Subject: Servo motor for our feed axes

We build machine tools and need a flange-mounted AC servo motor for their feed axes, about 3,000 a year. It drives the ball screw through a coupling or a toothed pulley. The axes lie level, so nothing has to be held when the power is off.

Rating: 5.5 kW, 35 N m continuously at 1500 rpm, 70 N m peak and 1800 rpm at most. Our drive supplies three-phase 220 V, 19 A continuously and 38 A for peaks. Cogging should stay under 0.5 N m peak to peak, or it shows on the workpiece. The drive reads 2,500 lines a turn, an index and three commutation tracks, on a 5 V supply.

The machine fixes the interface: a 180 mm square flange, a 114.3 h7 pilot in a recess 5 mm deep, and four M12 bolts on a 200 mm circle, put in from the motor's side with 24 mm washers. The shaft is 35 h6 and reaches 65 mm from the flange face, for a 10 x 8 x 50 key. Our cables fit size 28 flange sockets, four-pin for power and fifteen-pin for signals.

A belt pulls with up to 1600 N at the middle of the key, with 800 N along the shaft either way. The bearings should last 10,000 hours at that load and 1500 rpm.

Behind the flange face we have 325 mm. The motor must stay inside the flange's square, except that capped sockets may reach 150 mm from the shaft's axis on one side. Two people lift it, so 35 kg is the limit.

It works in coolant spray at up to 40 C: IP65, windings within class B, and 1500 V for one minute. Our fitters must be able to change the position sensor without taking out the rotor.

## Design

**1. What the axis asks of the motor**

- 35 N m at 1500 rpm is 35 x 157 = 5.5 kW. The structure is sized for the 70 N m peak.
- The belt load acts 58 mm ahead of the front bearing's middle, and the bearings are 200.5 mm apart. The front one takes 1600 x 258.5 / 200.5 = 2,060 N, the rear one 460 N.
- All heat must leave through the skin and the flange, since a fan would sit in the coolant.
- Level axes need no brake, which keeps the motor short.

**2. Eight poles and 36 slots**

The stator is 165 mm outside, 100 mm in the bore and 128 mm long. At 35 N m the shear in the air gap is 35 / (π/2 x 0.1² x 0.128) = 17 kPa, which is reasonable without a fan.

- *Four poles* would send twice the flux round the back of the stator. The 9.8 mm yoke would grow to about 17 mm and the bore shrink to about 86 mm. At equal shear, torque falls to (86/100)² = 74 %.
- *24 slots* would be simpler to wind, but meet eight poles in only 24 cogging steps a turn. With 36 slots there are 72 smaller ones.

Each magnet tile spans 36 degrees, where the pulls of its two edges nearly cancel. I estimate 0.3 N m of cogging.

The winding has 84 turns a phase, in star. Five strands of 0.95 mm wire give 3.5 mm², so 19 A is 5.4 A/mm². With hot magnets I expect 114 V per 1000 rpm between lines, which is √3 x 114 / 104.7 = 1.89 N m/A. At 19 A that gives 35.8 N m, or 35.1 after 0.7 of drag.

**3. A cross-shaped housing between the bolts**

The bolts come from behind, so the body must leave their corners free.

- *A round tube* could be 175 mm across beside the bolts' washers, but over the 166 mm front bore it has a 4.5 mm wall, too thin for M8 shield screws.
- *A casting* drawn along its length at 2 degrees would lose 210 x tan 2° = 7.3 mm a side. Only 7.5 mm lies between the core and the flange's edge.

An extruded cross in aluminium 6063-T6 has neither fault. Its arms are 115 mm wide, which leaves 13.2 mm round each bolt's axis for a washer of 12 mm radius. The arms hold the M8 screws. Grooves give cooling area, and a flat strip about 60 mm wide carries the power socket and the rating plate.

**4. Holding a steel core in hot aluminium**

Aluminium outgrows the core by about 0.0019 mm per degree on 165 mm. The 0.08 mm shrink fit is therefore gone about 43 degrees above room temperature, and serves only to centre the core on a land at each end.

Between the lands lies epoxy, cured at 130 C. It sets in the hot gap, so the housing presses on it at every lower temperature. A plain shrink fit of 0.25 mm would also hold, but the film fills the steps between the sheets as well, and keeps the heat path free of air. At 70 N m it carries 0.02 MPa. Two 5 mm spring pins back it up, with 70 / 0.081 / 2 = 430 N each.

**5. Rotor**

Thirty-two neodymium tiles are glued to a laminated core, which is keyed and shrunk onto a C45 shaft. At 1800 rpm a 28 g tile pulls outward with 0.028 x 0.0463 x 188² = 46 N. On 890 mm² that is 0.05 MPa, little for a glue that bears several. A 0.5 mm stainless sleeve catches a tile that comes loose, and leaves 1 mm of air to the stator.

At the shaft's front circlip groove, 37.5 mm across, the belt gives 1600 x 48 / 5,180 = 15 MPa of bending, and 70 N m gives 7 MPa of torsion. Even a notch factor of 4 makes that 60 and 28 MPa, which C45 carries easily: its fatigue strength in bending is about 250 MPa.

**6. Bearings and shields**

The front bearing is a 6208. With 800 N of thrust and 150 N of preload, its equivalent load is 0.56 x 2,060 + 1.8 x 950 = 2,860 N. At a rating of 29 kN that gives about 11,500 hours. A 6207, at some 25.7 kN, would reach 8,000.

It locates the shaft, held by a shoulder, a retainer plate with six M4 screws, and a shim and circlip. The rear 6306 slides, because the housing grows more than the shaft. A wave washer preloads it.

Both shields are A356 castings. Bare aluminium would let go of the outer rings when hot, so each seat has a shrunk-in steel liner.

**7. Keeping coolant out**

O-rings of 2 mm cord, squeezed by a fifth, close three joints. A lip seal runs on the ground shaft, and gaskets lie under both sockets and the socket base. Epoxy seals the pins' holes.

**8. Encoder and wiring**

The encoder sits outside the rear shield under its own cover. A flat on the shaft clocks it, and a slotted spring tether lets it turn 10 degrees each way for phasing. It is rated to 120 C, against an estimated 100 C in 40 C air.

The signal loom has a loop, so the cover can lie beside the motor while the plug is pulled. Three 4 mm² leads pass through a bushed hole into the power socket's base. The earth lead has its own screw into the housing.

**9. Making, at 3,000 a year**

- Housing: extruded, sawn, bored in one chucking, drilled and tapped.
- Shields: gravity die-cast with drafted ribs, then turned.
- Encoder cover, socket base: pressure die-cast in A380, machined at the joints.
- Stator and rotor sheets: stamped in one progressive die, the rotor sheet from the middle of the stator sheet; 248 of each a motor.
- Shaft: turned, milled, hardened under the seal, ground.
- Steel liners, balance rings: turned from tube.
- Magnet sleeve: sawn from thin drawn tube.
- Retainer plate, tether: laser-cut.
- Slot insulation: PET, cut and formed or sawn from profile.
- Gaskets, rating plate: die-cut.
- Bought: magnets, wire, bearings, seals, encoder, sockets, caps, circlips, keys and screws.

**10. Assembly and service**

1. Weld the stator stack, insert the winding, bind and varnish it.
2. Lower the core, spread with epoxy, into the hot housing; drive the pins and cure.
3. Fit socket base, earth lug and power socket; lace the leads while both ends are open.
4. Build the rotor, then add the rear bearing and the front shield with its bearing.
5. Guide the rotor into the stator, because the magnets pull sideways. Fit the rear shield and the shaft seal.
6. Fit the encoder, phase it with direct current from U to V, and close the cover.

To change the encoder, take off four cover screws, the plug, two phasing screws and the centre screw. The rotor stays in. The new encoder must be phased again, as in step 6.

**11. Check against the brief**

| Target | Verdict |
|---|---|
| 35 N m at 19 A | To be tested; 35.1 expected, almost no margin. If it falls short, the core must grow; 33 mm of length are free |
| 70 N m at 38 A | To be tested; 38 x 1.89 - 0.7 = 71 before saturation, whose loss has to be worked out. Above 1 N m it too calls for a longer core |
| 1800 rpm on 220 V | To be tested; 114 x 1.8 = 205 V hot without load. Resistance adds 8 V at 19 A; the reactance's share is not worked out yet, and a longer core raises the voltage. Cold it is 126 V per 1000 rpm, so above 1700 rpm the drive must weaken the field; the buyer has to confirm that it can |
| Cogging under 0.5 N m | To be tested; 0.3 estimated |
| Encoder signals, 5 V | Met; 2,500 lines, index and tracks U, V, W on 5 V |
| Flange, pilot, bolts, shaft, sockets | Met; the pilot is 3.5 mm high, and the shaft's first 4 mm are a 40 mm shoulder, which the 5 mm recess takes in |
| Shaft loads | Met by calculation; an inward push puts 800 / 6 = 133 N on each retainer screw, or about 320 N with the plate's leverage, against some 5,000 N proof load for an M4 of class 8.8 |
| 10,000 hours | Met for rolling fatigue, about 11,500; grease life when hot to be tested |
| 325 mm behind the face | Met, 292 |
| Inside the 180 mm square | Met, 179 at the rear rim |
| Sockets within 150 mm | Met, 134 with cap |
| 35 kg | Met, 30.5 |
| IP65; 1500 V | To be tested |
| Class B at 40 C | To be tested; about 125 C estimated against 130, and the PET slot insulation needs an ageing test at that heat |
| Sensor changed with the rotor in | Met |
| 3,000 a year | The processes suit it; not costed |

Weak spots that remain:

- The winding has no temperature sensor, so the drive must guard its small thermal margin. This stays open until the buyer says whether it does; if not, a thermistor must go into the end turns, with a sealed cable exit of its own, since every pin of both sockets is taken.
- An inward push above the 150 N preload shifts the shaft by the front bearing's end play.
- Nothing locates the retainer plate until its screws are in.
- Some small screws leave little room for a powered driver.

design.py (build123d, millimetres) builds the pieces and their assembly, and ends with product, the parts list, where each made piece names the folder of its shop programs. Its other words: bodies: what moves as one, the first standing still; joins: how the copies of a body hold; joints: a tree, each at 0 in the pose drawn; flexible: thin and springy; cables: drawn only; order: each copy with the way it comes from, and how far; show: about six seconds of the product at work; stands: false if it is held, hung or bolted down; mounted: what a wall, door or bench holds; in_place: wound, tied or threaded where it sits; yearly: how many are made in a year; spec: the ratings, loads, sizes and flows of such a product; drives: what moves each axis. Part 1 of 2:

FILE: design.py
"""AC servo motor, 180 flange: 5.5 kW, 35 N m at 1500 rpm, 220 V, 19 A, IP65. Shaft up, sockets toward -y."""

import functools
import math

from build123d import *


# Stations along the axis, from the end of the encoder cover
COVER_L = 51
RIM_T = 14
HOUSING_L = 210
FLANGE_T = 17
HOUSING_Z = COVER_L + RIM_T
FRONT_Z = HOUSING_Z + HOUSING_L
FACE_Z = FRONT_Z + FLANGE_T

# Fits, castings and seals
LEAD_IN, SEAL_LEAD = 0.6, 1.6  # a bore that takes an O-ring opens at 20 degrees
SLIP = 0.1  # play of a spigot, off its diameter
STOCK, SHIELD_STOCK = 0.5, 1  # on each machined face of a pressure and of a gravity die casting
DRAFT, SHIELD_DRAFT = 1.5, 2  # outside; the flange's and the rim's edges lean by it
CORE_DRAFT = 3  # in the shields' pockets
CAST_R, WEB_R = 2, 3
RIB_T = 4  # at the crest
SPIGOT_L, SPIGOT_WALL = 8, 5
CORD, GLAND_DEPTH, GLAND_W, GLAND_AT = 2, 1.6, 2.7, 3.8  # O-ring, squeezed by a fifth; its groove, from the joint face
GASKET_T, GASKET_GAP = 1, 0.85  # under each socket: 0.6 N m on its screws squeezes it so far
BASE_GASKET_T, BASE_GAP = 2, 1.6  # under the socket base, down to its land
TAP_DRILL = {3: 2.5, 4: 3.3, 8: 6.8}
CLEAR = {3: 3.4, 4: 4.5, 8: 9}
PITCH = {3: 0.5, 4: 0.7, 8: 1.25}

# Mounting face of the 180 servo frame: 114.3 h7 pilot, four M12 bolts on 200
FLANGE_W, FLANGE_DIAGONAL, FLANGE_BLEND = 180, 231, 13
BOLT_CIRCLE, BOLT_HOLE = 200, 13.5
PRY_AT, PRY_D, PRY_DEPTH = (57.5, 80), 8, 2  # recesses in the flange's back, half under the housing, take a lever
PILOT_D, PILOT_H, PILOT_BORE = 114.3, 3.5, 104

# Housing: a cross, whose notches clear the mounting bolts
HOUSING_W, ARM_W, NOTCH_R, EDGE_R = 178, 115, 12, 0.5
GROOVE_PITCH, GROOVE_W, GROOVE_DEPTH = 6.5, 4.5, 2
DEEP_GROOVES, GROOVES = 5, 8  # on each half of a side; the deep ones follow the wall
WALL_R, ROOT_R = 86.5, 1.5  # under the deep grooves, and in their corners
FLANK_GROOVES = (76.75, 83.25)
RAW_BORE, REAR_BORE, FRONT_BORE = 161, 162, 166
# The stator is spread with heat-curing epoxy, lowered into the housing at 130 C, pinned while it is still free, and cured at that heat.
# The film sets in the hot gap, so below 130 C the housing presses on it, as a shrink fit of 0.2 would; 70 N m shears it with 0.02 MPa
SHRINK_FIT, SEAT_LAND, BOND_LINE = 0.08, 16, 0.1  # a land at each end of the seat centres the core; the epoxy's bed lies between them
UNDERCUT_D, UNDERCUT_W = 165.6, 2  # lets the core down on its shoulder
PIN_D, PIN_L, PIN_SUNK, PIN_X, PIN_GROOVE = 5, 10, 0.5, 7, 4.5  # two spring pins under the rating plate key the core in grooves of its whole length; shoulder, lands and bond hold it along the axis
SHIELD_SCREW, SHIELD_SCREW_L = (-47.5, -78.5), 25  # one in each arm, like a pinwheel
SHIELD_TAP, SHIELD_DRILL, HEAD_BORE, HEAD_DEPTH = 22, 27, 14.5, 8.5
DOWEL_AT, DOWEL_D, DOWEL_L, DOWEL_IN, DOWEL_HOLE = (-47.5, 78.5), 5, 12, 8, 5.3  # clocks each shield
PLATE_W, PLATE_L, PLATE_T, PLATE_Z = 40, 41, 0.2, 205

# Stator: 36 slots, 8 poles, double layer, coil pitch 4 slots, 7 turns a coil, 84 a phase in star
CORE_L, SHEET_T, STACKING = 128, 0.5, 0.97  # stacking factor: the steel's share of a pressed stack; coat and air are the rest
SHEETS = round(CORE_L * STACKING / SHEET_T)  # nominal: both cores are made up to their length under the press, to the nearest sheet
SHEET_PITCH = (CORE_L - SHEET_T) / (SHEETS - 1)
CORE_Z = 113
STATOR_D, STATOR_BORE = 165, 100
SLOTS, TOOTH_W, SLOT_FROM, SLOT_TO, MOUTH_W = 36, 4.6, 54, 69, 2.4  # from and to: the centres of a slot's round ends
WELDS, WELD_NOTCH_R, INDEX_W, INDEX_H = 6, 2, 3, 1.2
LINER_T, LINER_OUT, WEDGE_T, WEDGE_LAP = 0.25, 3, 0.5, 2.5
LAYER_R, SEPARATOR_T, SEPARATOR_LEG, SEPARATOR_R, SEPARATOR_LAP, SEPARATOR_MITRE = 63.2, 0.5, 2.5, 0.3, 2.5, 55  # where the two coil sides of a slot meet
COIL_SPAN, COIL_FROM, COIL_TO = 4, 53.1, 72.3
COIL_OUT, COIL_RISE, NOSE_W = 3.5, 15, 6.4
NOSE_R = COIL_TO - LAYER_R
PHASE_BAND_W, TAPE_T, TAPE_FROM, VARNISH = 15, 0.25, 3, 0.03
BAND_R, BAND_W, BAND_T, SPLICE_H, SPLICE_L = COIL_TO + TAPE_T + 0.1, 8, 0.4, 5, 14
LEAD_D, JUMPER_D, LACING_W, LACING_AT = 3.2, 2.6, 2.5, (35, 75, 105)  # degrees to each side of the leads' hole
# Cold: 2.1 N m/A and 126 V per 1000 rpm, so above 1700 rpm the drive weakens a cold motor's field a little
# The wire fills 73 % of a slot; 0.17 ohm a phase, 255 W when hot, which leaves through the housing and the flange, with the winding at about 125 C

# Rotor: 8 poles of 4 tiles, 1 mm of air
POLES, TILES, MAGNET_T, MAGNET_ARC, GLUE = 8, 4, 4, 36, 0.05  # at this arc the pulls of a tile's two edges cancel: 0.3 N m of cogging, peak to peak
ROTOR_D, NIB_W, NIB_H = 88.5, 6.6, 0.8
VENT_D, VENT_CIRCLE = 8, 67
SLEEVE_D, SLEEVE_T, SLEEVE_L = 98, 0.5, 140
RING_D, RING_T, TRIM_HOLES, TRIM_D, TRIM_CIRCLE = 96.8, 8, 12, 4, 82
RING_BORE = 44.95  # shrunk on, 0.09 tight; half of that is left at 100 C
CORE_KEY_W, CORE_KEY_H, CORE_KEY_L, CORE_KEY_SUNK, CORE_KEY_HUB = 14, 9, 125, 5.5, 3.8  # DIN 6885 A

# Bearings (bore, outside, width, ball, balls) and what holds them
FRONT_BEARING = (40, 80, 18, 12, 9)  # 6208, locating
REAR_BEARING = (30, 72, 19, 12, 8)  # 6306, floating
FRONT_SEAT, REAR_SEAT = 4, -8  # floors of the seats, from each shield's joint face
WAVE_D, WAVE_BORE, WAVE_T, WAVE_H = 71.5, 61, 0.8, 3
STEEL_WALL, STEEL_FIT, STEEL_SUNK, RING_SLIDE = 2, 0.09, 0.5, 0.02  # a steel liner is shrunk into each seat, and stays tight to 130 C; the rear ring slides in it
RETAINER_T, RETAINER_CIRCLE, RETAINER_COUNT, RETAINER_SCREW_L, RING_PROUD = 2.5, 92, 6, 10, 0.2  # the front outer ring stands proud of its boss, so the retainer clamps it, also at its least width (ISO 492: 0.12 under)
SHIM_D, SHIM_T = 50, 1  # DIN 988, picked to leave no play between the front inner ring and its circlip
SHAFT_CLIP_T, SHAFT_CLIP_GROOVE, SHAFT_CLIP_SLOT = 1.75, 37.5, 1.85  # DIN 471 40
CORE_CLIP_GROOVE, CORE_CLIP_PLAY = 42.5, 0.25  # DIN 471 45, as thick; the play is the tolerance of the stack's height
SEAL_D, SEAL_W, SEAL_SEAT = 62, 7, 10  # DIN 3760 AS 40 x 62 x 7
FRONT_BEARING_Z = FRONT_Z + FRONT_SEAT - FRONT_BEARING[2]
REAR_BEARING_Z = HOUSING_Z + REAR_SEAT + WAVE_H

# Shields
FRONT_BOSS_D, FRONT_BOSS_END, FRONT_WEB = 102, FRONT_SEAT - FRONT_BEARING[2] + RING_PROUD, 5.5
RELIEF_D, RELIEF_TO, THROAT_D = 70, 7.5, 56
HUB_D, HUB_H, POCKET_FLOOR, FRONT_RIB_TOP, FRONT_RIB_END = 76, 1, 11, 16, -2
RIM_PROUD, REAR_WEB, REAR_BOSS_D, REAR_BOSS_END, REAR_HOLE = 0.5, 5, 88, 16, 26
BOSS_D, FEED_PAD = 10, 2  # the floor of each seat is cast so much thicker, to feed its boss
SMALL_TAP, SMALL_DRILL = 8.5, 11  # blind M3 and M4 holes

# Shaft: 35 h6 with a keyway for DIN 6885 A 10 x 8 x 50
SHAFT_D, SHAFT_OUT, TIP_CHAMFER = 35, 65, 1
SHOULDER_OUT = 4
KEYWAY_W, KEYWAY_L, KEYWAY_DEPTH, KEYWAY_FROM_TIP, KEYWAY_ANGLE = 10, 50, 5, 4, -20
TIP_TAP, TIP_DRILL, TAIL_TAP, TAIL_DRILL = 20, 25, 11, 14  # M8 in the tip, M4 in the tail
TAIL_Z, TAIL_D, NECK_Z, NECK_D, BACKING_D, CORE_SEAT_D, COLLAR_D = 24, 10, 45, 20, 38, 45, 50
K5, CORE_FIT, TAIL_PLAY = 0.01, 0.04, 0.02
FLAT_AT, FLAT_L = 4, 9  # a flat on the tail, in line with the keyways and a north pole, clocks the encoder's tracks to the magnets
SHAFT_L = FACE_Z + SHAFT_OUT - TAIL_Z
SHAFT_STEPS = [  # diameter, and where it ends, from the tail
    (TAIL_D - TAIL_PLAY, NECK_Z - TAIL_Z),
    (NECK_D, REAR_BEARING_Z - 1 - TAIL_Z),
    (REAR_BEARING[0] + K5, REAR_BEARING_Z + REAR_BEARING[2] - TAIL_Z),
    (BACKING_D, CORE_Z - RING_T - 7 - TAIL_Z),
    (CORE_SEAT_D + CORE_FIT, CORE_Z + CORE_L + RING_T - TAIL_Z),
    (COLLAR_D, FRONT_BEARING_Z - TAIL_Z),
    (FRONT_BEARING[0] + K5, FACE_Z + SHOULDER_OUT - TAIL_Z),
    (SHAFT_D - 0.008, SHAFT_L),
]
SHAFT_CLIP_AT = FRONT_Z + FRONT_SEAT + SHIM_T + SHAFT_CLIP_T - SHAFT_CLIP_SLOT - TAIL_Z
CORE_CLIP_AT = CORE_Z - RING_T - CORE_CLIP_PLAY - SHAFT_CLIP_SLOT - TAIL_Z
KEYWAY_AT = SHAFT_L - KEYWAY_FROM_TIP - KEYWAY_L / 2
CORE_KEY_AT = CORE_Z + CORE_L / 2 - TAIL_Z

# Encoder cover
COVER_D, COVER_WALL, COVER_END_R = 102, 3, 10
COVER_BORE, COVER_SPIGOT_L = 96, 7
FOOT_D, FOOT_T, LUG_D, COVER_CIRCLE, COVER_SCREW_L = 116, 5, 11, 112, 12
FIN_D, FIN_T, FIN_PITCH, FIN_END = 115, 2.8, 7.5, 8
FIN_GAP, PAD_GAP = 8, 30  # degrees kept clear on each side of a screw and of the pad, where the die needs steel
PAD_W, PAD_H = 45, 67
PAD_FROM, WELL_W, WELL_BOSS_D = 1, 35, 7  # the well under each socket
SIGNAL_Z = PAD_W / 2

# Sockets of shell size 28, their base and their caps
SOCKET_W, SOCKET_T, SOCKET_R, SOCKET_HOLES, SOCKET_SCREW_L = 40, 3, 4, 32, 10
BARREL_D, BARREL_TOP, BARREL_BORE, BACK_D, BACK_L, INSERT_D, INSERT_TOP, CUP_END = 32, 23, 27, 27, 5, 24, 7, -11
POWER_PINS = [(0, 6), (-6, 0), (0, -6), (6, 0)]  # earth, U, V, W
SIGNAL_PINS = sorted((round(r * math.sin(math.tau * k / n), 2), round(-r * math.cos(math.tau * k / n), 2)) for r, n in ((8.5, 10), (4, 5)) for k in range(n))
POWER_PIN_D, SIGNAL_PIN_D = 3.5, 1.5
BASE_W, BASE_H, POWER_Z = 41, 19, 85.5
BASE_FLOOR, LAND_W, LEAD_HOLE, BASE_SCREWS, BASE_SCREW_L = 4, 32, 18, (24, 10), 10
EARTH_AT, EARTH_SCREW_L, LOCK_WASHER_T = (-8, 12.3), 12, 0.9  # the earth screw goes through the base's bare floor into the housing
LUG_W, LUG_T, LUG_NECK, LUG_L, LUG_BARREL, LUG_TILT = 8, 1, 5.5, 7.5, 5, 15
BUSH_L, BUSH_WALL, CUP_SLEEVE_L, CUP_SLEEVE_T = 12.5, 1, 7.5, 0.5
CAP_D, CAP_TOP, SKIRT_D, SKIRT_FROM, DISH_D, TAB_W, TAB_OUT, STRAP_T = 41, 25.5, 36, 9, 32, 9, 29, 1.4

# Encoder, 48 across, from the face of its tether
ENCODER_Z = COVER_L - COVER_SPIGOT_L
ENCODER_D, ENCODER_L, ENCODER_HUB_D, ENCODER_HUB_END, ENCODER_SCREW_L = 48, 33, 15, -27, 16
ENCODER_BASE, ENCODER_DISC, ENCODER_BOARD, BOARD_T = -14, -17, -20, 1.6
ENCODER_HOLES, TETHER_HOLES, TETHER_T, TETHER_W, TETHER_SCREW_L = 40, 64, 0.3, 8, 6
FLEXURE_R, FLEXURE_W = 26, 1.5  # gives 0.05 sideways under 20 N, and is stiff in torsion (400 N m a radian)
PHASING = 10  # degrees each way in the tether's slots, 40 electrical
PLUG_W, PLUG_H, PLUG_L, PLUG_Y, PLUG_PITCH = 17, 5, 14, -19, 2
PLUG_Z = ENCODER_BOARD - BOARD_T - 1 - PLUG_H / 2

ON_BASE = (Align.CENTER, Align.CENTER, Align.MIN)
UNDER = (Align.CENTER, Align.CENTER, Align.MAX)


def polar(radius, degrees):
    return radius * math.cos(math.radians(degrees)), radius * math.sin(math.radians(degrees))


def lean(height, degrees=DRAFT):
    return abs(height) * math.tan(math.radians(degrees))


def grid(across, along):
    return [(i * across / 2, j * along / 2) for i, j in ((1, 1), (-1, 1), (-1, -1), (1, -1))]


def pinwheel(x, y):
    return [(x, y), (-y, x), (-x, -y), (y, -x)]


SHIELD_SCREWS = pinwheel(*SHIELD_SCREW)
MOUNTING_HOLES = pinwheel(*polar(BOLT_CIRCLE / 2, 45))
COVER_SCREWS = pinwheel(*polar(COVER_CIRCLE / 2, 45))
SOCKET_SCREWS = grid(SOCKET_HOLES, SOCKET_HOLES)
TETHER_SCREWS = [(side * TETHER_HOLES / 2, 0) for side in (1, -1)]
ENCODER_SCREWS = [(0, side * ENCODER_HOLES / 2) for side in (1, -1)]
RETAINER_SCREWS = [polar(RETAINER_CIRCLE / 2, 360 * k / RETAINER_COUNT) for k in range(RETAINER_COUNT)]
CORE_PINS = [(side * PIN_X, PLATE_Z) for side in (1, -1)]
PRY_RECESSES = [(side * x, side * y) for side in (-1, 1) for x, y in (PRY_AT, PRY_AT[::-1])]


def outline(corners, plane=Plane.XZ):
    """A face through corners (u, v) or (u, v, radius); on XZ it is half the section of a round piece."""
    points, ends, edges = [Vector(*corner[:2]) for corner in corners], [], []
    for k, corner in enumerate(corners):
        here, back, on = points[k], (points[k - 1] - points[k]).normalized(), (points[(k + 1) % len(points)] - points[k]).normalized()
        tangent = corner[2] / math.tan(math.radians(back.get_angle(on)) / 2) if len(corner) > 2 else 0
        ends.append((here + back * tangent, here + on * tangent))
        if tangent:
            edges.append(Edge.make_tangent_arc(ends[k][0], -back, ends[k][1]))
    edges += [Edge.make_line(ends[k - 1][1], ends[k][0]) for k in range(len(ends))]
    return plane * Face(Wire(edges))


def spigot_line(bore, length, way):
    """A spigot for that bore with its O-ring groove, from the joint face to its tip, as (radius, z)."""
    r, floor = (bore - SLIP) / 2, bore / 2 - GLAND_DEPTH
    near, far = GLAND_AT - GLAND_W / 2, GLAND_AT + GLAND_W / 2
    return [(u, way * v) for u, v in ((r, 0), (r, near), (floor, near), (floor, far), (r, far), (r, length - LEAD_IN), (r - LEAD_IN, length))]


def tapped(size, thread, drilled):
    """Half the section of a blind tapped hole that goes down from z = 0."""
    core = TAP_DRILL[size] / 2
    return [(0, 0), (size / 2, 0), (size / 2, -thread), (core, -thread), (core, -drilled), (0, -drilled - lean(core, 20))]


@functools.cache
def tapped_hole(size, thread, drilled):
    with BuildPart() as hole:
        revolve(outline(tapped(size, thread, drilled)), Axis.Z)
    return hole.part


def looking_down(points, z):
    """Places on a face that looks toward -z."""
    return [Location((x, y, z), (180, 0, 0)) for x, y in points]


# ---------------------------------------------------------------- housing


def housing_side(plate_side):
    """Corners of half an arm of the extrusion, from the notch to the middle of its side at +y."""
    half, flank = HOUSING_W / 2, ARM_W / 2
    corners = []
    for y in FLANK_GROOVES:
        corners += [(flank, y - GROOVE_W / 2), (flank - GROOVE_DEPTH, y - GROOVE_W / 2), (flank - GROOVE_DEPTH, y + GROOVE_W / 2), (flank, y + GROOVE_W / 2)]
    corners.append((flank, half))
    for k in range(GROOVES, DEEP_GROOVES - 1 if plate_side else 0, -1):
        outer, inner = k * GROOVE_PITCH + GROOVE_W / 2, k * GROOVE_PITCH - GROOVE_W / 2
        floor, root = (round(math.sqrt(WALL_R**2 - inner**2), 1), ROOT_R) if k <= DEEP_GROOVES else (half - GROOVE_DEPTH, EDGE_R)
        corners += [(outer, half), (outer, floor, root), (inner, floor, root), (inner, half)]
    return [(*corner, EDGE_R)[:3] for corner in corners]


def housing_corners():
    corners = []
    for quarter in range(4):
        side = housing_side(plate_side=quarter == 2)
        corners.append((*pinwheel(ARM_W / 2, ARM_W / 2)[quarter], NOTCH_R))
        corners += [(*pinwheel(x, y)[quarter], r) for x, y, r in side + [(-x, y, r) for x, y, r in reversed(side)]]
    return corners


def housing_bore():
    """From the front: register, stator seat down to its shoulder, rear register, as (radius, z)."""
    seat, shoulder = (STATOR_D - SHRINK_FIT) / 2, CORE_Z - HOUSING_Z
    front, rear = FRONT_BORE / 2, REAR_BORE / 2
    return [(front + LEAD_IN, HOUSING_L), (front, HOUSING_L - SEAL_LEAD), (front, shoulder + CORE_L + 4), (seat, shoulder + CORE_L + 2), (seat, shoulder), (rear, shoulder), (rear, SEAL_LEAD), (rear + LEAD_IN, 0)]


def epoxy_bed():
    """From the front, as (radius, z)."""
    seat, bed = (STATOR_D - SHRINK_FIT) / 2, STATOR_D / 2 + BOND_LINE
    rear, front = CORE_Z - HOUSING_Z + SEAT_LAND, CORE_Z - HOUSING_Z + CORE_L - SEAT_LAND
    return [(seat - BOND_LINE, front + 1), (bed, front - 1), (bed, rear + 1), (seat - BOND_LINE, rear - 1)]


def make_housing():
    strip = Plane.XZ.offset(HOUSING_W / 2).shift_origin((0, -HOUSING_W / 2, POWER_Z - HOUSING_Z))
    with BuildPart() as housing:
        extrude(outline(housing_corners(), Plane.XY), amount=HOUSING_L, dir=(0, 0, 1))
        revolve(outline([(0, HOUSING_L), *housing_bore(), (0, 0)]), Axis.Z, mode=Mode.SUBTRACT)
        revolve(outline(epoxy_bed()), Axis.Z, mode=Mode.SUBTRACT)
        with Locations((0, 0, CORE_Z - HOUSING_Z)):
            Cylinder(UNDERCUT_D / 2, UNDERCUT_W, align=ON_BASE, mode=Mode.SUBTRACT)
        with Locations(*[(x, y, HOUSING_L) for x, y in SHIELD_SCREWS], *looking_down(SHIELD_SCREWS, 0)):
            add(tapped_hole(8, SHIELD_TAP, SHIELD_DRILL), mode=Mode.SUBTRACT)
        with Locations((*DOWEL_AT, 0), (*DOWEL_AT, HOUSING_L)):
            Cylinder(DOWEL_D / 2, 2 * (DOWEL_IN + 1), mode=Mode.SUBTRACT)
        with BuildSketch(strip):  # way for the leads, threads for the socket base and the earth screw, holes for the core's pins
            Circle(LEAD_HOLE / 2)
            with Locations(*grid(*BASE_SCREWS), EARTH_AT):
                Circle(4 / 2)
            with Locations(*[(x, z - POWER_Z) for x, z in CORE_PINS]):
                Circle(PIN_D / 2)
        extrude(amount=-12, mode=Mode.SUBTRACT)
    return housing.part


def make_rating_plate():
    with BuildPart() as plate:
        with BuildSketch():
            RectangleRounded(PLATE_W, PLATE_L, 0.5)
        extrude(amount=PLATE_T)
    return plate.part


# ---------------------------------------------------------------- shields; z = 0 is the face that lies on the housing


def flange_outline(z):
    inset = lean(z + SHIELD_STOCK, SHIELD_DRAFT)
    with BuildSketch(Plane.XY.offset(z)) as sketch:
        Rectangle(FLANGE_W - 2 * inset, FLANGE_W - 2 * inset)
        Circle(FLANGE_DIAGONAL / 2 - inset, mode=Mode.INTERSECT)
        fillet(sketch.vertices(), FLANGE_BLEND - inset)
    return sketch.sketch


def rim_outline(z):
    """The rear shield follows the housing's cross."""
    proud = RIM_PROUD - lean(z - SHIELD_STOCK, SHIELD_DRAFT)
    half, side = HOUSING_W / 2 + proud, ARM_W / 2 + proud
    arm = [(half, side, CAST_R), (side, side, NOTCH_R - proud), (side, half, CAST_R)]
    return outline([(*pinwheel(x, y)[quarter], r) for quarter in range(4) for x, y, r in arm], Plane.XY.offset(z))


@functools.cache
def rib(inner, outer, top, root):
    """A drafted rib along +x, from its root to its rounded top."""
    half = RIB_T / 2
    wide = half + lean(top - root, CORE_DRAFT)
    with BuildPart() as bar:
        extrude(outline([(-wide, root), (wide, root), (half, top, 1.5), (-half, top, 1.5)], Plane.YZ.offset(inner)), amount=outer - inner, dir=(1, 0, 0))
    return bar.part


@functools.cache
def stud(diameter, top, root):
    """A drafted boss or core pin; the diameter is that of its top."""
    r = diameter / 2
    with BuildPart() as cone:
        revolve(outline([(0, root), (r + lean(top - root, CORE_DRAFT), root), (r, top, 0.8), (0, top)]), Axis.Z)
    return cone.part


@functools.cache
def front_shield_casting():
    stock = SHIELD_STOCK
    face, pilot, hub = FLANGE_T + stock, FLANGE_T + PILOT_H + stock, FLANGE_T + HUB_H + stock
    spigot, wall, tip = FRONT_BORE / 2 + stock, FRONT_BORE / 2 - SPIGOT_WALL, -SPIGOT_L - stock
    boss, end, ceiling, low = FRONT_BOSS_D / 2, FRONT_BOSS_END - stock, FLANGE_T - FRONT_WEB, POCKET_FLOOR - FRONT_WEB
    seat, floor = FRONT_BEARING[1] / 2 + STEEL_WALL - stock, FRONT_SEAT - stock - FEED_PAD
    root, step = spigot + lean(SPIGOT_L, SHIELD_DRAFT), 0.4  # step: the draft of a short wall
    with BuildPart() as casting:
        loft([flange_outline(-stock), flange_outline(face)], ruled=True)
        Cylinder(root, 4 * FLANGE_T, mode=Mode.SUBTRACT)
        revolve(outline([
            (root, face), (root, -stock), (spigot, tip), (wall, tip),  # spigot
            (wall - lean(ceiling - tip, CORE_DRAFT), ceiling, WEB_R), (PILOT_D / 2 + 4, ceiling, WEB_R), (PILOT_BORE / 2 + 4, low, WEB_R),  # room for the end turns
            (boss + lean(low - end, SHIELD_DRAFT), low, WEB_R), (boss, end), (seat, end),  # bearing boss
            (seat - lean(floor - end, SHIELD_DRAFT), floor, 1), (0, floor), (0, hub),  # the hub is cast shut, and fed from its middle
            (HUB_D / 2, hub), (HUB_D / 2 + step, POCKET_FLOOR, CAST_R), (PILOT_BORE / 2 - step, POCKET_FLOOR, CAST_R), (PILOT_BORE / 2, pilot),  # recess
            (PILOT_D / 2 + stock, pilot), (PILOT_D / 2 + stock + step, face, 1),
        ]), Axis.Z)
        with PolarLocations(0, 8):
            add(rib(boss - 1, PILOT_D / 2, FRONT_RIB_END, low + 1))
            add(rib(PILOT_D / 2 - 3, wall + 1, FRONT_RIB_END, ceiling + 1))
        with PolarLocations(0, 4, start_angle=45):
            add(rib(HUB_D / 2 - 1, PILOT_BORE / 2 + 1, FRONT_RIB_TOP, POCKET_FLOOR - 1))
    return casting.part


def front_shield_bore():
    """From the rear: seat of the steel liner, the bearing's shoulder, room for the shaft circlip, throat, as (radius, z)."""
    seat = FRONT_BEARING[1] / 2 + STEEL_WALL
    return [(seat + LEAD_IN, FRONT_BOSS_END), (seat, FRONT_BOSS_END + LEAD_IN), (seat, FRONT_SEAT), (RELIEF_D / 2, FRONT_SEAT), (RELIEF_D / 2, RELIEF_TO), (THROAT_D / 2, RELIEF_TO)]


def seal_bore():
    return [(SEAL_D / 2 + LEAD_IN / 2, FLANGE_T + HUB_H), (SEAL_D / 2, FLANGE_T + HUB_H - 1), (SEAL_D / 2, SEAL_SEAT), (THROAT_D / 2, SEAL_SEAT)]


def pilot_line():
    r, top = PILOT_D / 2 - 0.01, FLANGE_T + PILOT_H
    return [(r - LEAD_IN, top), (r, top - LEAD_IN), (r, FLANGE_T)]


def make_front_shield():
    beyond, inside = FLANGE_DIAGONAL, PILOT_BORE / 2 - 2
    with BuildPart() as shield:
        add(front_shield_casting())
        revolve(outline([  # all that the lathe leaves
            (beyond, 0), *spigot_line(FRONT_BORE, SPIGOT_L, -1), (PILOT_D / 2, -SPIGOT_L), (PILOT_D / 2, FRONT_BOSS_END),
            *front_shield_bore(), *reversed(seal_bore()), (HUB_D / 2 + 2, FLANGE_T + HUB_H), (inside, FLANGE_T + PILOT_H), *pilot_line(), (beyond, FLANGE_T),
        ]), Axis.Z, mode=Mode.INTERSECT)
        with Locations(*looking_down(RETAINER_SCREWS, FRONT_BOSS_END)):
            add(tapped_hole(4, SMALL_TAP, SMALL_DRILL), mode=Mode.SUBTRACT)
        with Locations(*PRY_RECESSES):
            Cylinder(PRY_D / 2, PRY_DEPTH, align=ON_BASE, mode=Mode.SUBTRACT)
        with Locations(*[(x, y, FLANGE_T) for x, y in MOUNTING_HOLES]):
            Hole(BOLT_HOLE / 2)
        with Locations(*[(x, y, FLANGE_T) for x, y in SHIELD_SCREWS]):
            CounterBoreHole(CLEAR[8] / 2, HEAD_BORE / 2, HEAD_DEPTH)
        with Locations(DOWEL_AT):
            Cylinder(DOWEL_HOLE / 2, DOWEL_L - DOWEL_IN + 1, align=ON_BASE, mode=Mode.SUBTRACT)
    return shield.part


@functools.cache
def rear_shield_casting():
    stock = SHIELD_STOCK
    back, floor, nose = -RIM_T - stock, REAR_WEB - RIM_T, -RIM_T - COVER_SPIGOT_L - stock
    spigot, wall, tip = REAR_BORE / 2 + stock, REAR_BORE / 2 - SPIGOT_WALL, SPIGOT_L + stock
    boss, end, seat = REAR_BOSS_D / 2, REAR_BOSS_END + stock, REAR_BEARING[1] / 2 + STEEL_WALL - stock
    ring, recess, root, step = COVER_BORE / 2 + stock, COVER_BORE / 2 - SPIGOT_WALL, spigot + lean(SPIGOT_L, SHIELD_DRAFT), 0.4  # step: the draft of a short wall
    with BuildPart() as casting:
        loft([rim_outline(back), rim_outline(stock)], ruled=True)
        Cylinder(root, 4 * RIM_T, mode=Mode.SUBTRACT)
        revolve(outline([
            (root, back), (root, stock), (spigot, tip), (wall, tip),  # spigot
            (wall - lean(tip - floor, CORE_DRAFT), floor, WEB_R), (boss + lean(end - floor, SHIELD_DRAFT), floor, WEB_R), (boss, end), (seat, end),  # bearing boss
            (seat - lean(end - REAR_SEAT, SHIELD_DRAFT), REAR_SEAT + stock + FEED_PAD, 1), (0, REAR_SEAT + stock + FEED_PAD), (0, -RIM_T),  # cast shut, and fed from its middle
            (recess, -RIM_T, CAST_R), (recess + step, nose), (ring, nose), (ring + step, back, 1),  # spigot for the cover
        ]), Axis.Z)
        with PolarLocations(0, 8, start_angle=22.5):
            add(rib(boss - 1, wall + 1, -1, floor - 1))
        with Locations(*COVER_SCREWS):
            add(stud(BOSS_D, 1, floor - 1))
        with Locations(*TETHER_SCREWS):
            add(stud(TETHER_W, nose, 1 - RIM_T))
    return casting.part


def rear_shield_bore():
    seat = REAR_BEARING[1] / 2 + STEEL_WALL
    return [(seat + LEAD_IN, REAR_BOSS_END), (seat, REAR_BOSS_END - LEAD_IN), (seat, REAR_SEAT), (REAR_HOLE / 2, REAR_SEAT)]


def make_rear_shield():
    nose = -RIM_T - COVER_SPIGOT_L
    with BuildPart() as shield:
        add(rear_shield_casting())
        revolve(outline([  # all that the lathe leaves
            (HOUSING_W, 0), *spigot_line(REAR_BORE, SPIGOT_L, 1), (PILOT_D / 2, SPIGOT_L), (PILOT_D / 2, REAR_BOSS_END),
            *rear_shield_bore(), (REAR_HOLE / 2, nose), *[(r, z - RIM_T) for r, z in reversed(spigot_line(COVER_BORE, COVER_SPIGOT_L, -1))], (HOUSING_W, -RIM_T),
        ]), Axis.Z, mode=Mode.INTERSECT)
        with Locations(*looking_down(SHIELD_SCREWS, -RIM_T)):
            CounterBoreHole(CLEAR[8] / 2, HEAD_BORE / 2, HEAD_DEPTH)
        with Locations(*looking_down(COVER_SCREWS, -RIM_T)):
            add(tapped_hole(4, SMALL_TAP, SMALL_DRILL), mode=Mode.SUBTRACT)
        with Locations(*looking_down(TETHER_SCREWS, nose)):
            add(tapped_hole(3, SMALL_TAP - 1, SMALL_DRILL - 1), mode=Mode.SUBTRACT)
        with Locations(DOWEL_AT):
            Cylinder(DOWEL_HOLE / 2, DOWEL_L - DOWEL_IN + 1, align=UNDER, mode=Mode.SUBTRACT)
    return shield.part


# Outside, bore and length. Each bore is skimmed to H6 once its liner is shrunk in, true to the spigot; here it is turned to that size
FRONT_STEEL = (FRONT_BEARING[1] + 2 * STEEL_WALL + STEEL_FIT, FRONT_BEARING[1], FRONT_BEARING[2] - STEEL_SUNK)
REAR_STEEL = (REAR_BEARING[1] + 2 * STEEL_WALL + STEEL_FIT, REAR_BEARING[1] + RING_SLIDE, REAR_BOSS_END - REAR_SEAT - STEEL_SUNK)


def steel_liner(outside, bore, length):
    with BuildPart() as liner:
        Cylinder(outside / 2, length, align=ON_BASE)
        Hole(bore / 2)
        chamfer(liner.edges().filter_by(GeomType.CIRCLE), LEAD_IN)
    return liner.part


def make_front_steel_liner():
    return steel_liner(*FRONT_STEEL)


def make_rear_steel_liner():
    return steel_liner(*REAR_STEEL)


def make_retainer_plate():
    with BuildPart() as plate:
        with BuildSketch():
            Circle(FRONT_BOSS_D / 2)
            Circle(RELIEF_D / 2, mode=Mode.SUBTRACT)  # it bears on the outer ring only
            with Locations(*RETAINER_SCREWS):
                Circle(CLEAR[4] / 2, mode=Mode.SUBTRACT)
        extrude(amount=RETAINER_T)
    return plate.part


# ---------------------------------------------------------------- encoder cover and socket base

PAD_FACE = Plane.XZ.offset(PAD_H).shift_origin((0, -PAD_H, SIGNAL_Z))
FOOT_Z = COVER_L - FOOT_T
PAD_END = Plane(origin=(0, -PAD_H, SIGNAL_Z + SOCKET_W / 2 + 0.2), x_dir=(1, 0, 0)).rotated((2, 0, 0))  # drafted for the slide


def pad_outline(z):
    half = PAD_W / 2 + 0.5 - lean(COVER_L - z, 1)
    return outline([(-half, 0), (-half, -PAD_H - STOCK), (half, -PAD_H - STOCK), (half, 0)], Plane.XY.offset(z))


def fin_outline(z):
    shrink = lean(FOOT_Z - z, 0.75)
    half, tip = FIN_T / 2 + 0.3 - shrink, FIN_D / 2 - 0.2 - shrink
    return outline([(COVER_D / 2 - COVER_WALL, -half), (tip, -half, 0.9), (tip, half, 0.9), (COVER_D / 2 - COVER_WALL, half)], Plane.XY.offset(z))


def foot_outline(z):
    inset = lean(COVER_L + STOCK - z)
    with BuildSketch(Plane.XY.offset(z)) as sketch:
        Circle(FOOT_D / 2 + 0.2 - inset)
        with Locations(*COVER_SCREWS):
            Circle(LUG_D / 2 - inset)
        fillet(sketch.vertices().filter_by(lambda v: abs(v.X) > LUG_D and abs(v.Y) > LUG_D and math.hypot(v.X, v.Y) < FOOT_D / 2 + 0.3), 3)
    return sketch.sketch


@functools.cache
def cover_room():
    """What the core forms inside the cover."""
    r, mouth = COVER_BORE / 2 - STOCK, COVER_L + STOCK
    with BuildPart() as room:
        revolve(outline([(0, COVER_WALL), (r - lean(mouth - COVER_WALL), COVER_WALL, COVER_END_R - COVER_WALL), (r, mouth), (0, mouth)]), Axis.Z)
    return room.part


def socket_well(face, depth):
    """The room under a socket, between the bosses of its screws."""
    with BuildPart() as well:
        with BuildSketch(face) as mouth:
            Rectangle(WELL_W, WELL_W)
            with Locations(*SOCKET_SCREWS):
                Circle(WELL_BOSS_D / 2, mode=Mode.SUBTRACT)
            fillet(mouth.vertices(), 2.5)
        extrude(amount=-depth, taper=2)
    return well.part


@functools.cache
def pad_well():
    """What the slide forms inside the pad."""
    return socket_well(PAD_FACE.offset(STOCK), PAD_H / 2)


@functools.cache
def encoder_cover_casting():
    angles = [FIN_PITCH * (k + 0.5) for k in range(round(360 / FIN_PITCH))]
    angles = [a for a in angles if abs(a % 90 - 45) > FIN_GAP and abs(a - 270) > PAD_GAP]
    with BuildPart() as fin:
        loft([fin_outline(FIN_END), fin_outline(FOOT_Z)], ruled=True)
    with BuildPart() as casting:
        loft([pad_outline(PAD_FROM), pad_outline(COVER_L)], ruled=True)
        split(bisect_by=PAD_END, keep=Keep.BOTTOM)
        revolve(outline([(0, 0), (COVER_D / 2 - lean(FOOT_Z), 0, COVER_END_R), (COVER_D / 2, FOOT_Z), (0, FOOT_Z)]), Axis.Z)
        loft([foot_outline(FOOT_Z), foot_outline(COVER_L + STOCK)], ruled=True)
        with Locations(*[Rotation(0, 0, a) for a in angles]):
            add(fin.part)
        add(cover_room(), mode=Mode.SUBTRACT)
        add(pad_well(), mode=Mode.SUBTRACT)
    return casting.part


def cover_bore():
    r, depth = COVER_BORE / 2, COVER_SPIGOT_L + 1
    return [(r + LEAD_IN, COVER_L), (r, COVER_L - SEAL_LEAD), (r, COVER_L - depth), (r - 2, COVER_L - depth)]


def make_encoder_cover():
    with BuildPart() as cover:
        add(encoder_cover_casting())
        revolve(outline([(FOOT_D, COVER_L + 1), (FOOT_D, COVER_L), *cover_bore(), (COVER_BORE / 2 - 2, COVER_L + 1)]), Axis.Z, mode=Mode.SUBTRACT)
        with Locations(*[(x, y, COVER_L) for x, y in COVER_SCREWS]):
            Hole(CLEAR[4] / 2, FOOT_T)
        with Locations(PAD_FACE):
            Box(2 * PAD_W, 2 * PAD_W, 1, align=ON_BASE, mode=Mode.SUBTRACT)
            with Locations(*SOCKET_SCREWS):
                add(tapped_hole(3, SMALL_TAP - 1, SMALL_DRILL - 1), mode=Mode.SUBTRACT)
    return cover.part


def base_outline(width, z, top):
    """A square that narrows with its draft below top."""
    inset = lean(top - z)
    return outline([(x, y, SOCKET_R - inset) for x, y in grid(width - 2 * inset, width - 2 * inset)], Plane.XY.offset(z))


@functools.cache
def socket_base_casting():
    top = BASE_H + STOCK
    with BuildPart() as casting:
        loft([base_outline(BASE_W, BASE_GAP, top), base_outline(BASE_W, top, top)], ruled=True)
        loft([base_outline(LAND_W, -STOCK, BASE_GAP), base_outline(LAND_W, BASE_GAP, BASE_GAP)], ruled=True)  # the land limits the gasket's squeeze
        add(socket_well(Plane.XY.offset(top), top - BASE_FLOOR), mode=Mode.SUBTRACT)
        with Locations((0, 0, -STOCK)):
            Cone(LEAD_HOLE / 2, LEAD_HOLE / 2 + 0.3, BASE_FLOOR + STOCK, align=ON_BASE, mode=Mode.SUBTRACT)
    return casting.part


def make_socket_base():
    with BuildPart() as base:
        add(socket_base_casting())
        Box(2 * BASE_W, 2 * BASE_W, BASE_H, align=ON_BASE, mode=Mode.INTERSECT)
        with Locations(*[(x, y, BASE_H) for x, y in SOCKET_SCREWS]):
            add(tapped_hole(3, SMALL_TAP - 1, SMALL_DRILL - 1), mode=Mode.SUBTRACT)
        with Locations(*[(x, y, BASE_FLOOR) for x, y in (*grid(*BASE_SCREWS), EARTH_AT)]):
            Hole(CLEAR[4] / 2, BASE_FLOOR)
    return base.part


def make_base_gasket():
    with BuildPart() as gasket:
        with BuildSketch():
            RectangleRounded(SOCKET_W, SOCKET_W, SOCKET_R - 0.5)
            RectangleRounded(LAND_W + 1, LAND_W + 1, SOCKET_R, mode=Mode.SUBTRACT)
        extrude(amount=BASE_GASKET_T)
    return gasket.part


def make_socket_gasket():
    with BuildPart() as gasket:
        with BuildSketch():
            Rectangle(SOCKET_W, SOCKET_W)
            Circle(BACK_D / 2 + 0.25, mode=Mode.SUBTRACT)
            with PolarLocations(SOCKET_W / math.sqrt(2), 4, start_angle=45):  # open toward the corners, round each screw
                SlotCenterToCenter((SOCKET_W - SOCKET_HOLES) * math.sqrt(2), CLEAR[3], mode=Mode.SUBTRACT)
        extrude(amount=GASKET_T)
    return gasket.part


# ---------------------------------------------------------------- stator; a slot lies along +x

HALF_PITCH = 180 / SLOTS
TAPER = math.sin(math.radians(HALF_PITCH))


def slot_half(radius):
    """Half a slot's width between parallel-sided teeth."""
    return radius * TAPER - TOOTH_W / 2


def pear(inset=0):
    with BuildSketch() as sketch:
        ends = [(r, slot_half(r) - inset) for r in (SLOT_FROM, SLOT_TO)]
        for r, half in ends:
            with Locations((r, 0)):
                Circle(half)
        side = [(r + polar(half, 90 + HALF_PITCH)[0], polar(half, 90 + HALF_PITCH)[1]) for r, half in ends]
        Polygon(*[(x, -y) for x, y in side], *reversed(side), align=None)
    return sketch.sketch


def stator_slot():
    with BuildSketch() as slot:
        add(pear())
        with Locations((STATOR_BORE / 2 + 1, 0)):
            Rectangle(4, MOUTH_W)
    return slot.sketch


def make_stator_sheet():
    with BuildPart() as sheet:
        with BuildSketch():
            Circle(STATOR_D / 2)
            with PolarLocations(STATOR_D / 2, WELDS, start_angle=HALF_PITCH):  # the welds lie in these, behind a tooth
                Circle(WELD_NOTCH_R, mode=Mode.SUBTRACT)
            with Locations((0, STATOR_D / 2)):  # runs on the blade of the stacking and shrinking jigs
                RectangleRounded(INDEX_W, 2 * INDEX_H, 0.3, mode=Mode.SUBTRACT)
            with Locations(*[(x, -STATOR_D / 2) for x, _ in CORE_PINS]):  # grooves for the pins, each behind a tooth
                RectangleRounded(PIN_D, 2 * PIN_GROOVE, 0.3, mode=Mode.SUBTRACT)
            Circle(STATOR_BORE / 2, mode=Mode.SUBTRACT)
            with PolarLocations(0, SLOTS):
                add(stator_slot(), mode=Mode.SUBTRACT)
        extrude(amount=SHEET_T)
    return sheet.part


LINER_L = CORE_L + 2 * LINER_OUT


def narrow_end():
    """The part of a slot that the liner leaves open."""
    return outline([(SLOT_FROM, 0), *[(SLOT_FROM - polar(10, a)[0], polar(10, a)[1]) for a in (90 - HALF_PITCH, 0, HALF_PITCH - 90)]], Plane.XY)


def make_slot_liner():
    with BuildPart() as liner:
        with BuildSketch():
            add(pear())
            add(pear(LINER_T), mode=Mode.SUBTRACT)
            add(narrow_end(), mode=Mode.SUBTRACT)
        extrude(amount=LINER_L)
    return liner.part


def make_slot_wedge():
    """Its legs lap the liner's edges."""
    with BuildPart() as wedge:
        with BuildSketch():
            add(pear(LINER_T))
            add(pear(LINER_T + WEDGE_T), mode=Mode.SUBTRACT)
            Rectangle(2 * (SLOT_FROM + WEDGE_LAP), SLOT_TO, mode=Mode.INTERSECT)
        extrude(amount=LINER_L)
    return wedge.part


SEPARATOR_BACK, SEPARATOR_L = LAYER_R - SEPARATOR_T / 2, LINER_L + 2 * SEPARATOR_LAP


def separator_section():
    """A channel whose legs lap the liner round the outer coil side."""
    half, fold = (slot_half(SEPARATOR_BACK) - LINER_T) / math.cos(math.radians(HALF_PITCH)), 90 - HALF_PITCH
    leg, inward = polar(lean(SEPARATOR_R + SEPARATOR_T, fold / 2) + SEPARATOR_LEG, HALF_PITCH), polar(SEPARATOR_T, -fold)
    tip = (SEPARATOR_BACK + leg[0], half + leg[1])
    side = [(SEPARATOR_BACK, half, SEPARATOR_R + SEPARATOR_T), tip, (tip[0] + inward[0], tip[1] + inward[1]),
            (SEPARATOR_BACK + SEPARATOR_T, half - lean(SEPARATOR_T, fold / 2), SEPARATOR_R)]
    return outline(side + [(x, -y, *r) for x, y, *r in reversed(side)], Plane.XY)


def make_layer_separator():
    """Its ends are cut aslant: the back laps the phase band, and the legs clear the coil where it spreads."""
    with BuildPart() as channel:
        extrude(separator_section(), amount=SEPARATOR_L / 2, dir=(0, 0, 1))
        split(bisect_by=Plane(Location((SEPARATOR_BACK, 0, SEPARATOR_L / 2), (0, SEPARATOR_MITRE, 0))), keep=Keep.BOTTOM)
        mirror(about=Plane.XY)
    return channel.part


def bundle(inner, outer, halves, z, turn):
    """The pressed section of a coil side between two radii, with its half widths there."""
    near, far = (min(0.6 * half, 2.4) for half in halves)
    side = [(inner, halves[0] - near), (inner + near, halves[0] + near * TAPER), (outer - far, halves[1] - far * TAPER), (outer, halves[1] - far)]
    return outline([(x, -y) for x, y in side] + side[::-1], Plane.XY.offset(z).rotated((0, 0, turn)))


ARMS_FROM = CORE_L / 2 + COIL_OUT
COIL_SIDES = [  # which way it lies, its radii in the slot and in the knuckle, and the room that wedge or separator takes at its inner edge
    (1, (COIL_FROM, SEPARATOR_BACK - LINER_T - TAPE_T - VARNISH), (LAYER_R - NOSE_R, LAYER_R - 1), 1.8 * WEDGE_T),
    (-1, (SEPARATOR_BACK + SEPARATOR_T + VARNISH, COIL_TO), (LAYER_R + 1, COIL_TO), 1.8 * SEPARATOR_T),
]


def slot_halves(radii, lap):
    return [slot_half(r) - LINER_T - VARNISH - taken for r, taken in zip(radii, (lap, 0))]


@functools.cache
def end_turn(grow=0):
    """Two slanting arms and their knuckle, with a coat of grow."""
    top = ARMS_FROM + COIL_RISE
    with BuildPart() as end:
        for way, in_slot, in_nose, lap in COIL_SIDES:
            sections = []
            for t, turned, spread in ((0, 0, 0), (0.25, 0.15, 1.2), (0.5, 0.5, 1.5), (0.75, 0.85, 1.2), (1, 1, 0)):
                radii = [a + t * (b - a) + side * grow for a, b, side in zip(in_slot, in_nose, (-1, 1))]
                halves = [h + t * (NOSE_W / 2 - h) + spread + grow * (1 + spread / 2) for h in slot_halves(in_slot, lap)]
                sections.append(bundle(*radii, halves, ARMS_FROM + t * COIL_RISE, way * COIL_SPAN * HALF_PITCH * (1 - turned)))
            loft(sections)
        revolve(bundle(LAYER_R + 1 - grow, COIL_TO + grow, [NOSE_W / 2 + grow] * 2, top, 0), Axis((LAYER_R, 0, top), (0, -1, 0)), 180)
    return end.part


def make_coil():
    """The bundle of seven turns: two slot sides and two end turns; z = 0 is the middle of the core."""
    # Single strands are left out
    with BuildPart() as coil:
        for way, in_slot, _, lap in COIL_SIDES:
            extrude(bundle(*in_slot, slot_halves(in_slot, lap), 0, way * COIL_SPAN * HALF_PITCH), amount=ARMS_FROM, dir=(0, 0, 1))
        add(end_turn())
        mirror(about=Plane.XY)
    return coil.part


def make_front_phase_tape():
    """Every third coil lies alone between the two other phases, and its end turns are taped."""
    with BuildPart() as tape:
        add(end_turn(VARNISH + TAPE_T))
        split(bisect_by=Plane.XY.offset(ARMS_FROM + TAPE_FROM))
        add(end_turn(VARNISH), mode=Mode.SUBTRACT)
    return tape.part


def make_rear_phase_tape():
    with BuildPart() as tape:
        add(mirror(make_front_phase_tape(), about=Plane.XY, mode=Mode.PRIVATE))
    return tape.part


def make_phase_band():
    """It runs through the eyes of all the coils, and parts the inner arms from the outer ones that they cross."""
    # The lap of its ends is left out
    with BuildPart() as band:
        Cylinder(SEPARATOR_BACK, PHASE_BAND_W)
        Hole(SEPARATOR_BACK - LINER_T)
    return band.part


KNUCKLE_OUT = ARMS_FROM + COIL_RISE
JUMPER_OUT = KNUCKLE_OUT + NOSE_R + TAPE_T + JUMPER_D / 2
LEAD_OUT, LANE_IN, LANE_OUT = JUMPER_OUT + (JUMPER_D + LEAD_D) / 2, LAYER_R - 2, LAYER_R + 3

def make_lacing():
    """A loop round the rear end turns and the leads that lie on them; it passes between two slots. z = 0 is the middle of the core."""
    inner, outer, near, far = COIL_FROM - TAPE_T - 0.1, BAND_R + BAND_T, -LINER_L / 2, -LEAD_OUT - LEAD_D / 2
    shoulder = -KNUCKLE_OUT - NOSE_R / 2
    loop = [(inner, near), (inner, shoulder), (LANE_IN - LEAD_D / 2, far), (LANE_OUT + LEAD_D / 2, far), (outer, shoulder), (outer, near)]
    with BuildPart() as lacing:
        with BuildSketch(Plane.XZ):
            inside = outline([(*corner, 2) for corner in loop], Plane.XY)
            offset(inside, BAND_T)
            add(inside, mode=Mode.SUBTRACT)
        extrude(amount=LACING_W / 2, both=True)
    return lacing.part


def make_binding():
    with BuildPart() as band:
        Cylinder(BAND_R + BAND_T, BAND_W)
        Cylinder(BAND_R, BAND_W, mode=Mode.SUBTRACT)
    return band.part


def make_star_splice():
    with BuildPart() as splice:
        with BuildSketch():
            SlotOverall(11, SPLICE_H, rotation=90)
            SlotOverall(9, SPLICE_H - 2, rotation=90, mode=Mode.SUBTRACT)
        extrude(amount=SPLICE_L / 2, both=True)
    return splice.part


# ---------------------------------------------------------------- rotor; the keyways look toward +x


def shaft_line():
    """The turned outline from the tail to the tip, as (radius, z); each step that takes a piece has its lead-in."""
    line, start = [], 0
    for k, (diameter, end) in enumerate(SHAFT_STEPS):
        r, edge = diameter / 2, TIP_CHAMFER if k >= 6 else LEAD_IN
        line += [(r - edge, start), (r, start + edge), (r, end)] if k <= 4 else [(r, start), (r, end - edge), (r - edge, end)]
        start = end
    return line


def make_shaft():
    with BuildPart() as shaft:
        revolve(outline([(0, 0), *shaft_line(), (0, SHAFT_L)]), Axis.Z)
        for at, groove in ((SHAFT_CLIP_AT, SHAFT_CLIP_GROOVE), (CORE_CLIP_AT, CORE_CLIP_GROOVE)):
            with BuildSketch(Plane.XY.offset(at)):
                Circle(COLLAR_D / 2)
                Circle(groove / 2, mode=Mode.SUBTRACT)
            extrude(amount=SHAFT_CLIP_SLOT, mode=Mode.SUBTRACT)
        for floor, at, length, width in ((SHAFT_D / 2 - KEYWAY_DEPTH, KEYWAY_AT, KEYWAY_L, KEYWAY_W), (CORE_SEAT_D / 2 - CORE_KEY_SUNK, CORE_KEY_AT, CORE_KEY_L, CORE_KEY_W)):
            with BuildSketch(Plane.YZ.offset(floor)):
                with Locations((0, at)):
                    SlotOverall(length, width, rotation=90)
            extrude(amount=10, mode=Mode.SUBTRACT)
        with Locations((FLAT_AT, 0)):
            Box(TAIL_D, TAIL_D, FLAT_L, align=(Align.MIN, Align.CENTER, Align.MIN), mode=Mode.SUBTRACT)
        with Locations((0, 0, SHAFT_L)):
            add(tapped_hole(8, TIP_TAP, TIP_DRILL), mode=Mode.SUBTRACT)
            Cone(0, 5, 5 / math.tan(math.radians(30)), align=UNDER, mode=Mode.SUBTRACT)  # centre hole
        with Locations(*looking_down([(0, 0)], 0)):
            add(tapped_hole(4, TAIL_TAP, TAIL_DRILL), mode=Mode.SUBTRACT)
            Cone(0, 2.5, 2.5 / math.tan(math.radians(30)), align=UNDER, mode=Mode.SUBTRACT)
    return shaft.part


def make_rotor_sheet():
    with BuildPart() as sheet:
        with BuildSketch():
            Circle(ROTOR_D / 2)
            with PolarLocations(ROTOR_D / 2, POLES, start_angle=180 / POLES):  # the nibs space the magnets, and carry the stack's weld seams
                RectangleRounded(2 * NIB_H, NIB_W, 0.3)
            Circle(CORE_SEAT_D / 2, mode=Mode.SUBTRACT)
            with Locations((CORE_SEAT_D / 2 + CORE_KEY_HUB, 0)):
                RectangleRounded(CORE_KEY_H, CORE_KEY_W + 0.05, 0.3, align=(Align.MAX, Align.CENTER), mode=Mode.SUBTRACT)
            with PolarLocations(VENT_CIRCLE / 2, POLES):  # under the middle of each pole, where little flux runs
                Circle(VENT_D / 2, mode=Mode.SUBTRACT)
        extrude(amount=SHEET_T)
    return sheet.part


def make_magnet():
    inner = ROTOR_D / 2 + GLUE
    with BuildPart() as magnet:
        with BuildSketch(Plane.XZ.rotated((0, 0, -MAGNET_ARC / 2))):
            with Locations((inner, GLUE)):
                Rectangle(MAGNET_T, CORE_L / TILES - 2 * GLUE, align=Align.MIN)
        revolve(axis=Axis.Z, revolution_arc=MAGNET_ARC)
    return magnet.part


def make_magnet_sleeve():
    with BuildPart() as sleeve:
        Cylinder(SLEEVE_D / 2, SLEEVE_L)
        Cylinder(SLEEVE_D / 2 - SLEEVE_T, SLEEVE_L, mode=Mode.SUBTRACT)
    return sleeve.part


def make_balance_ring():
    with BuildPart() as ring:
        Cylinder(RING_D / 2, RING_T, align=ON_BASE)
        Hole(RING_BORE / 2)
        chamfer(ring.edges().filter_by(GeomType.CIRCLE), LEAD_IN)
        with PolarLocations(TRIM_CIRCLE / 2, TRIM_HOLES):  # they take the balancing putty
            Hole(TRIM_D / 2)
    return ring.part


def make_core_key():
    with BuildPart() as key:
        with BuildSketch(Plane.YZ):
            SlotOverall(CORE_KEY_L, CORE_KEY_W, rotation=90)
        extrude(amount=CORE_KEY_H)
        chamfer(key.edges().filter_by(Plane.YZ), 0.5)
    return key.part


# ---------------------------------------------------------------- bought: bearings, rings and seals


def bearing_pitch(size):
    return (size[0] + size[1]) / 4


def make_inner_ring(size):
    bore, _, width, ball, _ = size
    land = bearing_pitch(size) - 0.3 * ball
    with BuildPart() as ring:
        revolve(outline([(bore / 2, 0, 1), (land, 0), (land, width), (bore / 2, width, 1)]), Axis.Z)
        with Locations((0, 0, width / 2)):
            Torus(bearing_pitch(size), ball / 2 + 0.03, mode=Mode.SUBTRACT)
    return ring.part


def make_outer_ring(size):
    """With its two seals."""
    _, outside, width, ball, _ = size
    land, lip = bearing_pitch(size) + 0.3 * ball, bearing_pitch(size) - 0.3 * ball + 0.05
    with BuildPart() as ring:
        revolve(outline([
            (land, 0), (outside / 2, 0, 1), (outside / 2, width, 1), (land, width), (land, width - 0.5), (lip, width - 0.5),
            (lip, width - 1.7), (land, width - 1.7), (land, 1.7), (lip, 1.7), (lip, 0.5), (land, 0.5),
        ]), Axis.Z)
        with Locations((0, 0, width / 2)):
            Torus(bearing_pitch(size), ball / 2 + 0.01, mode=Mode.SUBTRACT)
    return ring.part


def make_ball_cage(size):
    _, _, width, ball, count = size
    with BuildPart() as cage:
        with BuildSketch(Plane.XY.offset(width / 2)):
            Circle(bearing_pitch(size) + 2)
            Circle(bearing_pitch(size) - 2, mode=Mode.SUBTRACT)
        extrude(amount=0.8, both=True)
        with Locations((0, 0, width / 2)), PolarLocations(bearing_pitch(size), count):
            Sphere(ball / 2)
    return cage.part


def make_shim_ring():
    with BuildPart() as shim:
        Cylinder(SHIM_D / 2, SHIM_T, align=ON_BASE)
        Hole((FRONT_BEARING[0] + SLIP) / 2)
    return shim.part


def make_shaft_circlip(groove, wide, lug):
    inner, hole, gap = groove / 2, 2.5, 5.6
    with BuildPart() as ring:
        with BuildSketch():
            with Locations((0, 0.2 * wide)):
                Circle(inner + 0.8 * wide)
            with Locations(*[polar(inner + lug / 2, -90 + side * 15) for side in (1, -1)]):
                Circle(lug / 2 - 0.1)
                Circle(hole / 2, mode=Mode.SUBTRACT)
            Circle(inner, mode=Mode.SUBTRACT)
            Rectangle(gap, 2 * inner, align=(Align.CENTER, Align.MAX), mode=Mode.SUBTRACT)
        extrude(amount=SHAFT_CLIP_T)
    return ring.part


def make_wave_washer():
    """Three waves, at its working height; it stands 6 high when free."""
    wave = (WAVE_H - WAVE_T) / 2
    rims = [Edge.make_spline([(*polar(d / 2, a), wave + wave * math.cos(math.radians(3 * a))) for a in range(0, 360, 10)], periodic=True) for d in (WAVE_BORE, WAVE_D)]
    with BuildPart() as washer:
        extrude(Face.make_surface_from_curves(*rims), amount=WAVE_T, dir=(0, 0, 1))
    return washer.part


def make_shaft_seal():
    """The air side lies on z = 0."""
    r, w = FRONT_BEARING[0] / 2, SEAL_W
    h = SEAL_D / 2 - r
    case = [(0.93, 0), (1, 0.1), (1, 0.9), (0.93, 1), (0.76, 1), (0.72, 0.95), (0.72, 0.28)]
    lips = [(0.3, 0.28), (0.25, 0.42), (0.3, 0.56), (0.41, 0.6), (0.41, 0.72), (0.36, 0.88), (0.23, 0.95), (0, 0.72), (0.205, 0.28), (0.21, 0.18), (0, 0.1), (0, 0.04), (0.22, 0)]
    with BuildPart() as seal:
        revolve(outline([(r + a * h, b * w) for a, b in case] + [(r + a * w, b * w) for a, b in lips]), Axis.Z)
    return seal.part


def make_o_ring(bore):
    with BuildPart() as ring:
        Torus(bore / 2 + CORD / 2, CORD / 2)
    return ring.part


# ---------------------------------------------------------------- encoder; z = 0 is the face that the tether is screwed to

ENCODER_PAD = -TETHER_T - 1


def make_encoder_tether():
    with BuildPart() as tether:
        with BuildSketch() as flat:
            Circle(FLEXURE_R + FLEXURE_W / 2)
            Circle(FLEXURE_R - FLEXURE_W / 2, mode=Mode.SUBTRACT)
            for holes, angle in ((TETHER_HOLES, 0), (ENCODER_HOLES, 90)):  # two tabs outward, to the shield; two inward, to the encoder
                with PolarLocations((holes / 2 + FLEXURE_R) / 2, 2, start_angle=angle):
                    SlotCenterToCenter(abs(holes / 2 - FLEXURE_R), TETHER_W)
            fillet(flat.vertices().filter_by(lambda v: abs(abs(math.hypot(v.X, v.Y) - FLEXURE_R) - FLEXURE_W / 2) < 0.01), 0.5)
            for angle in (0, 180):  # the outer tabs are slotted, so that the encoder can be turned into phase
                arc = Edge.make_circle(TETHER_HOLES / 2, start_angle=angle - PHASING, end_angle=angle + PHASING)
                SlotArc(arc, TETHER_W)
                SlotArc(arc, CLEAR[3], mode=Mode.SUBTRACT)
            with Locations(*ENCODER_SCREWS):
                Circle(CLEAR[3] / 2, mode=Mode.SUBTRACT)
        extrude(amount=-TETHER_T)
    return tether.part


def make_encoder_body():
    r, bore = ENCODER_D / 2, ENCODER_HUB_D / 2 + 0.025
    with BuildPart() as body:
        revolve(outline([(bore, ENCODER_PAD), (r, ENCODER_PAD, 0.5), (r, ENCODER_BASE + 2), (r - 1, ENCODER_BASE + 2), (r - 1, ENCODER_BOARD), (r - 3, ENCODER_BOARD), (r - 3, ENCODER_BASE), (bore, ENCODER_BASE)]), Axis.Z)
        with Locations(*[(x, y, -TETHER_T) for x, y in ENCODER_SCREWS]):
            Cylinder(3.5, 2, align=UNDER)
            add(tapped_hole(3, SMALL_TAP - 1, SMALL_DRILL - 2), mode=Mode.SUBTRACT)
        with Locations((0, 16, ENCODER_BASE)):  # light source
            Cylinder(2.5, 1.5, align=UNDER)
    return body.part
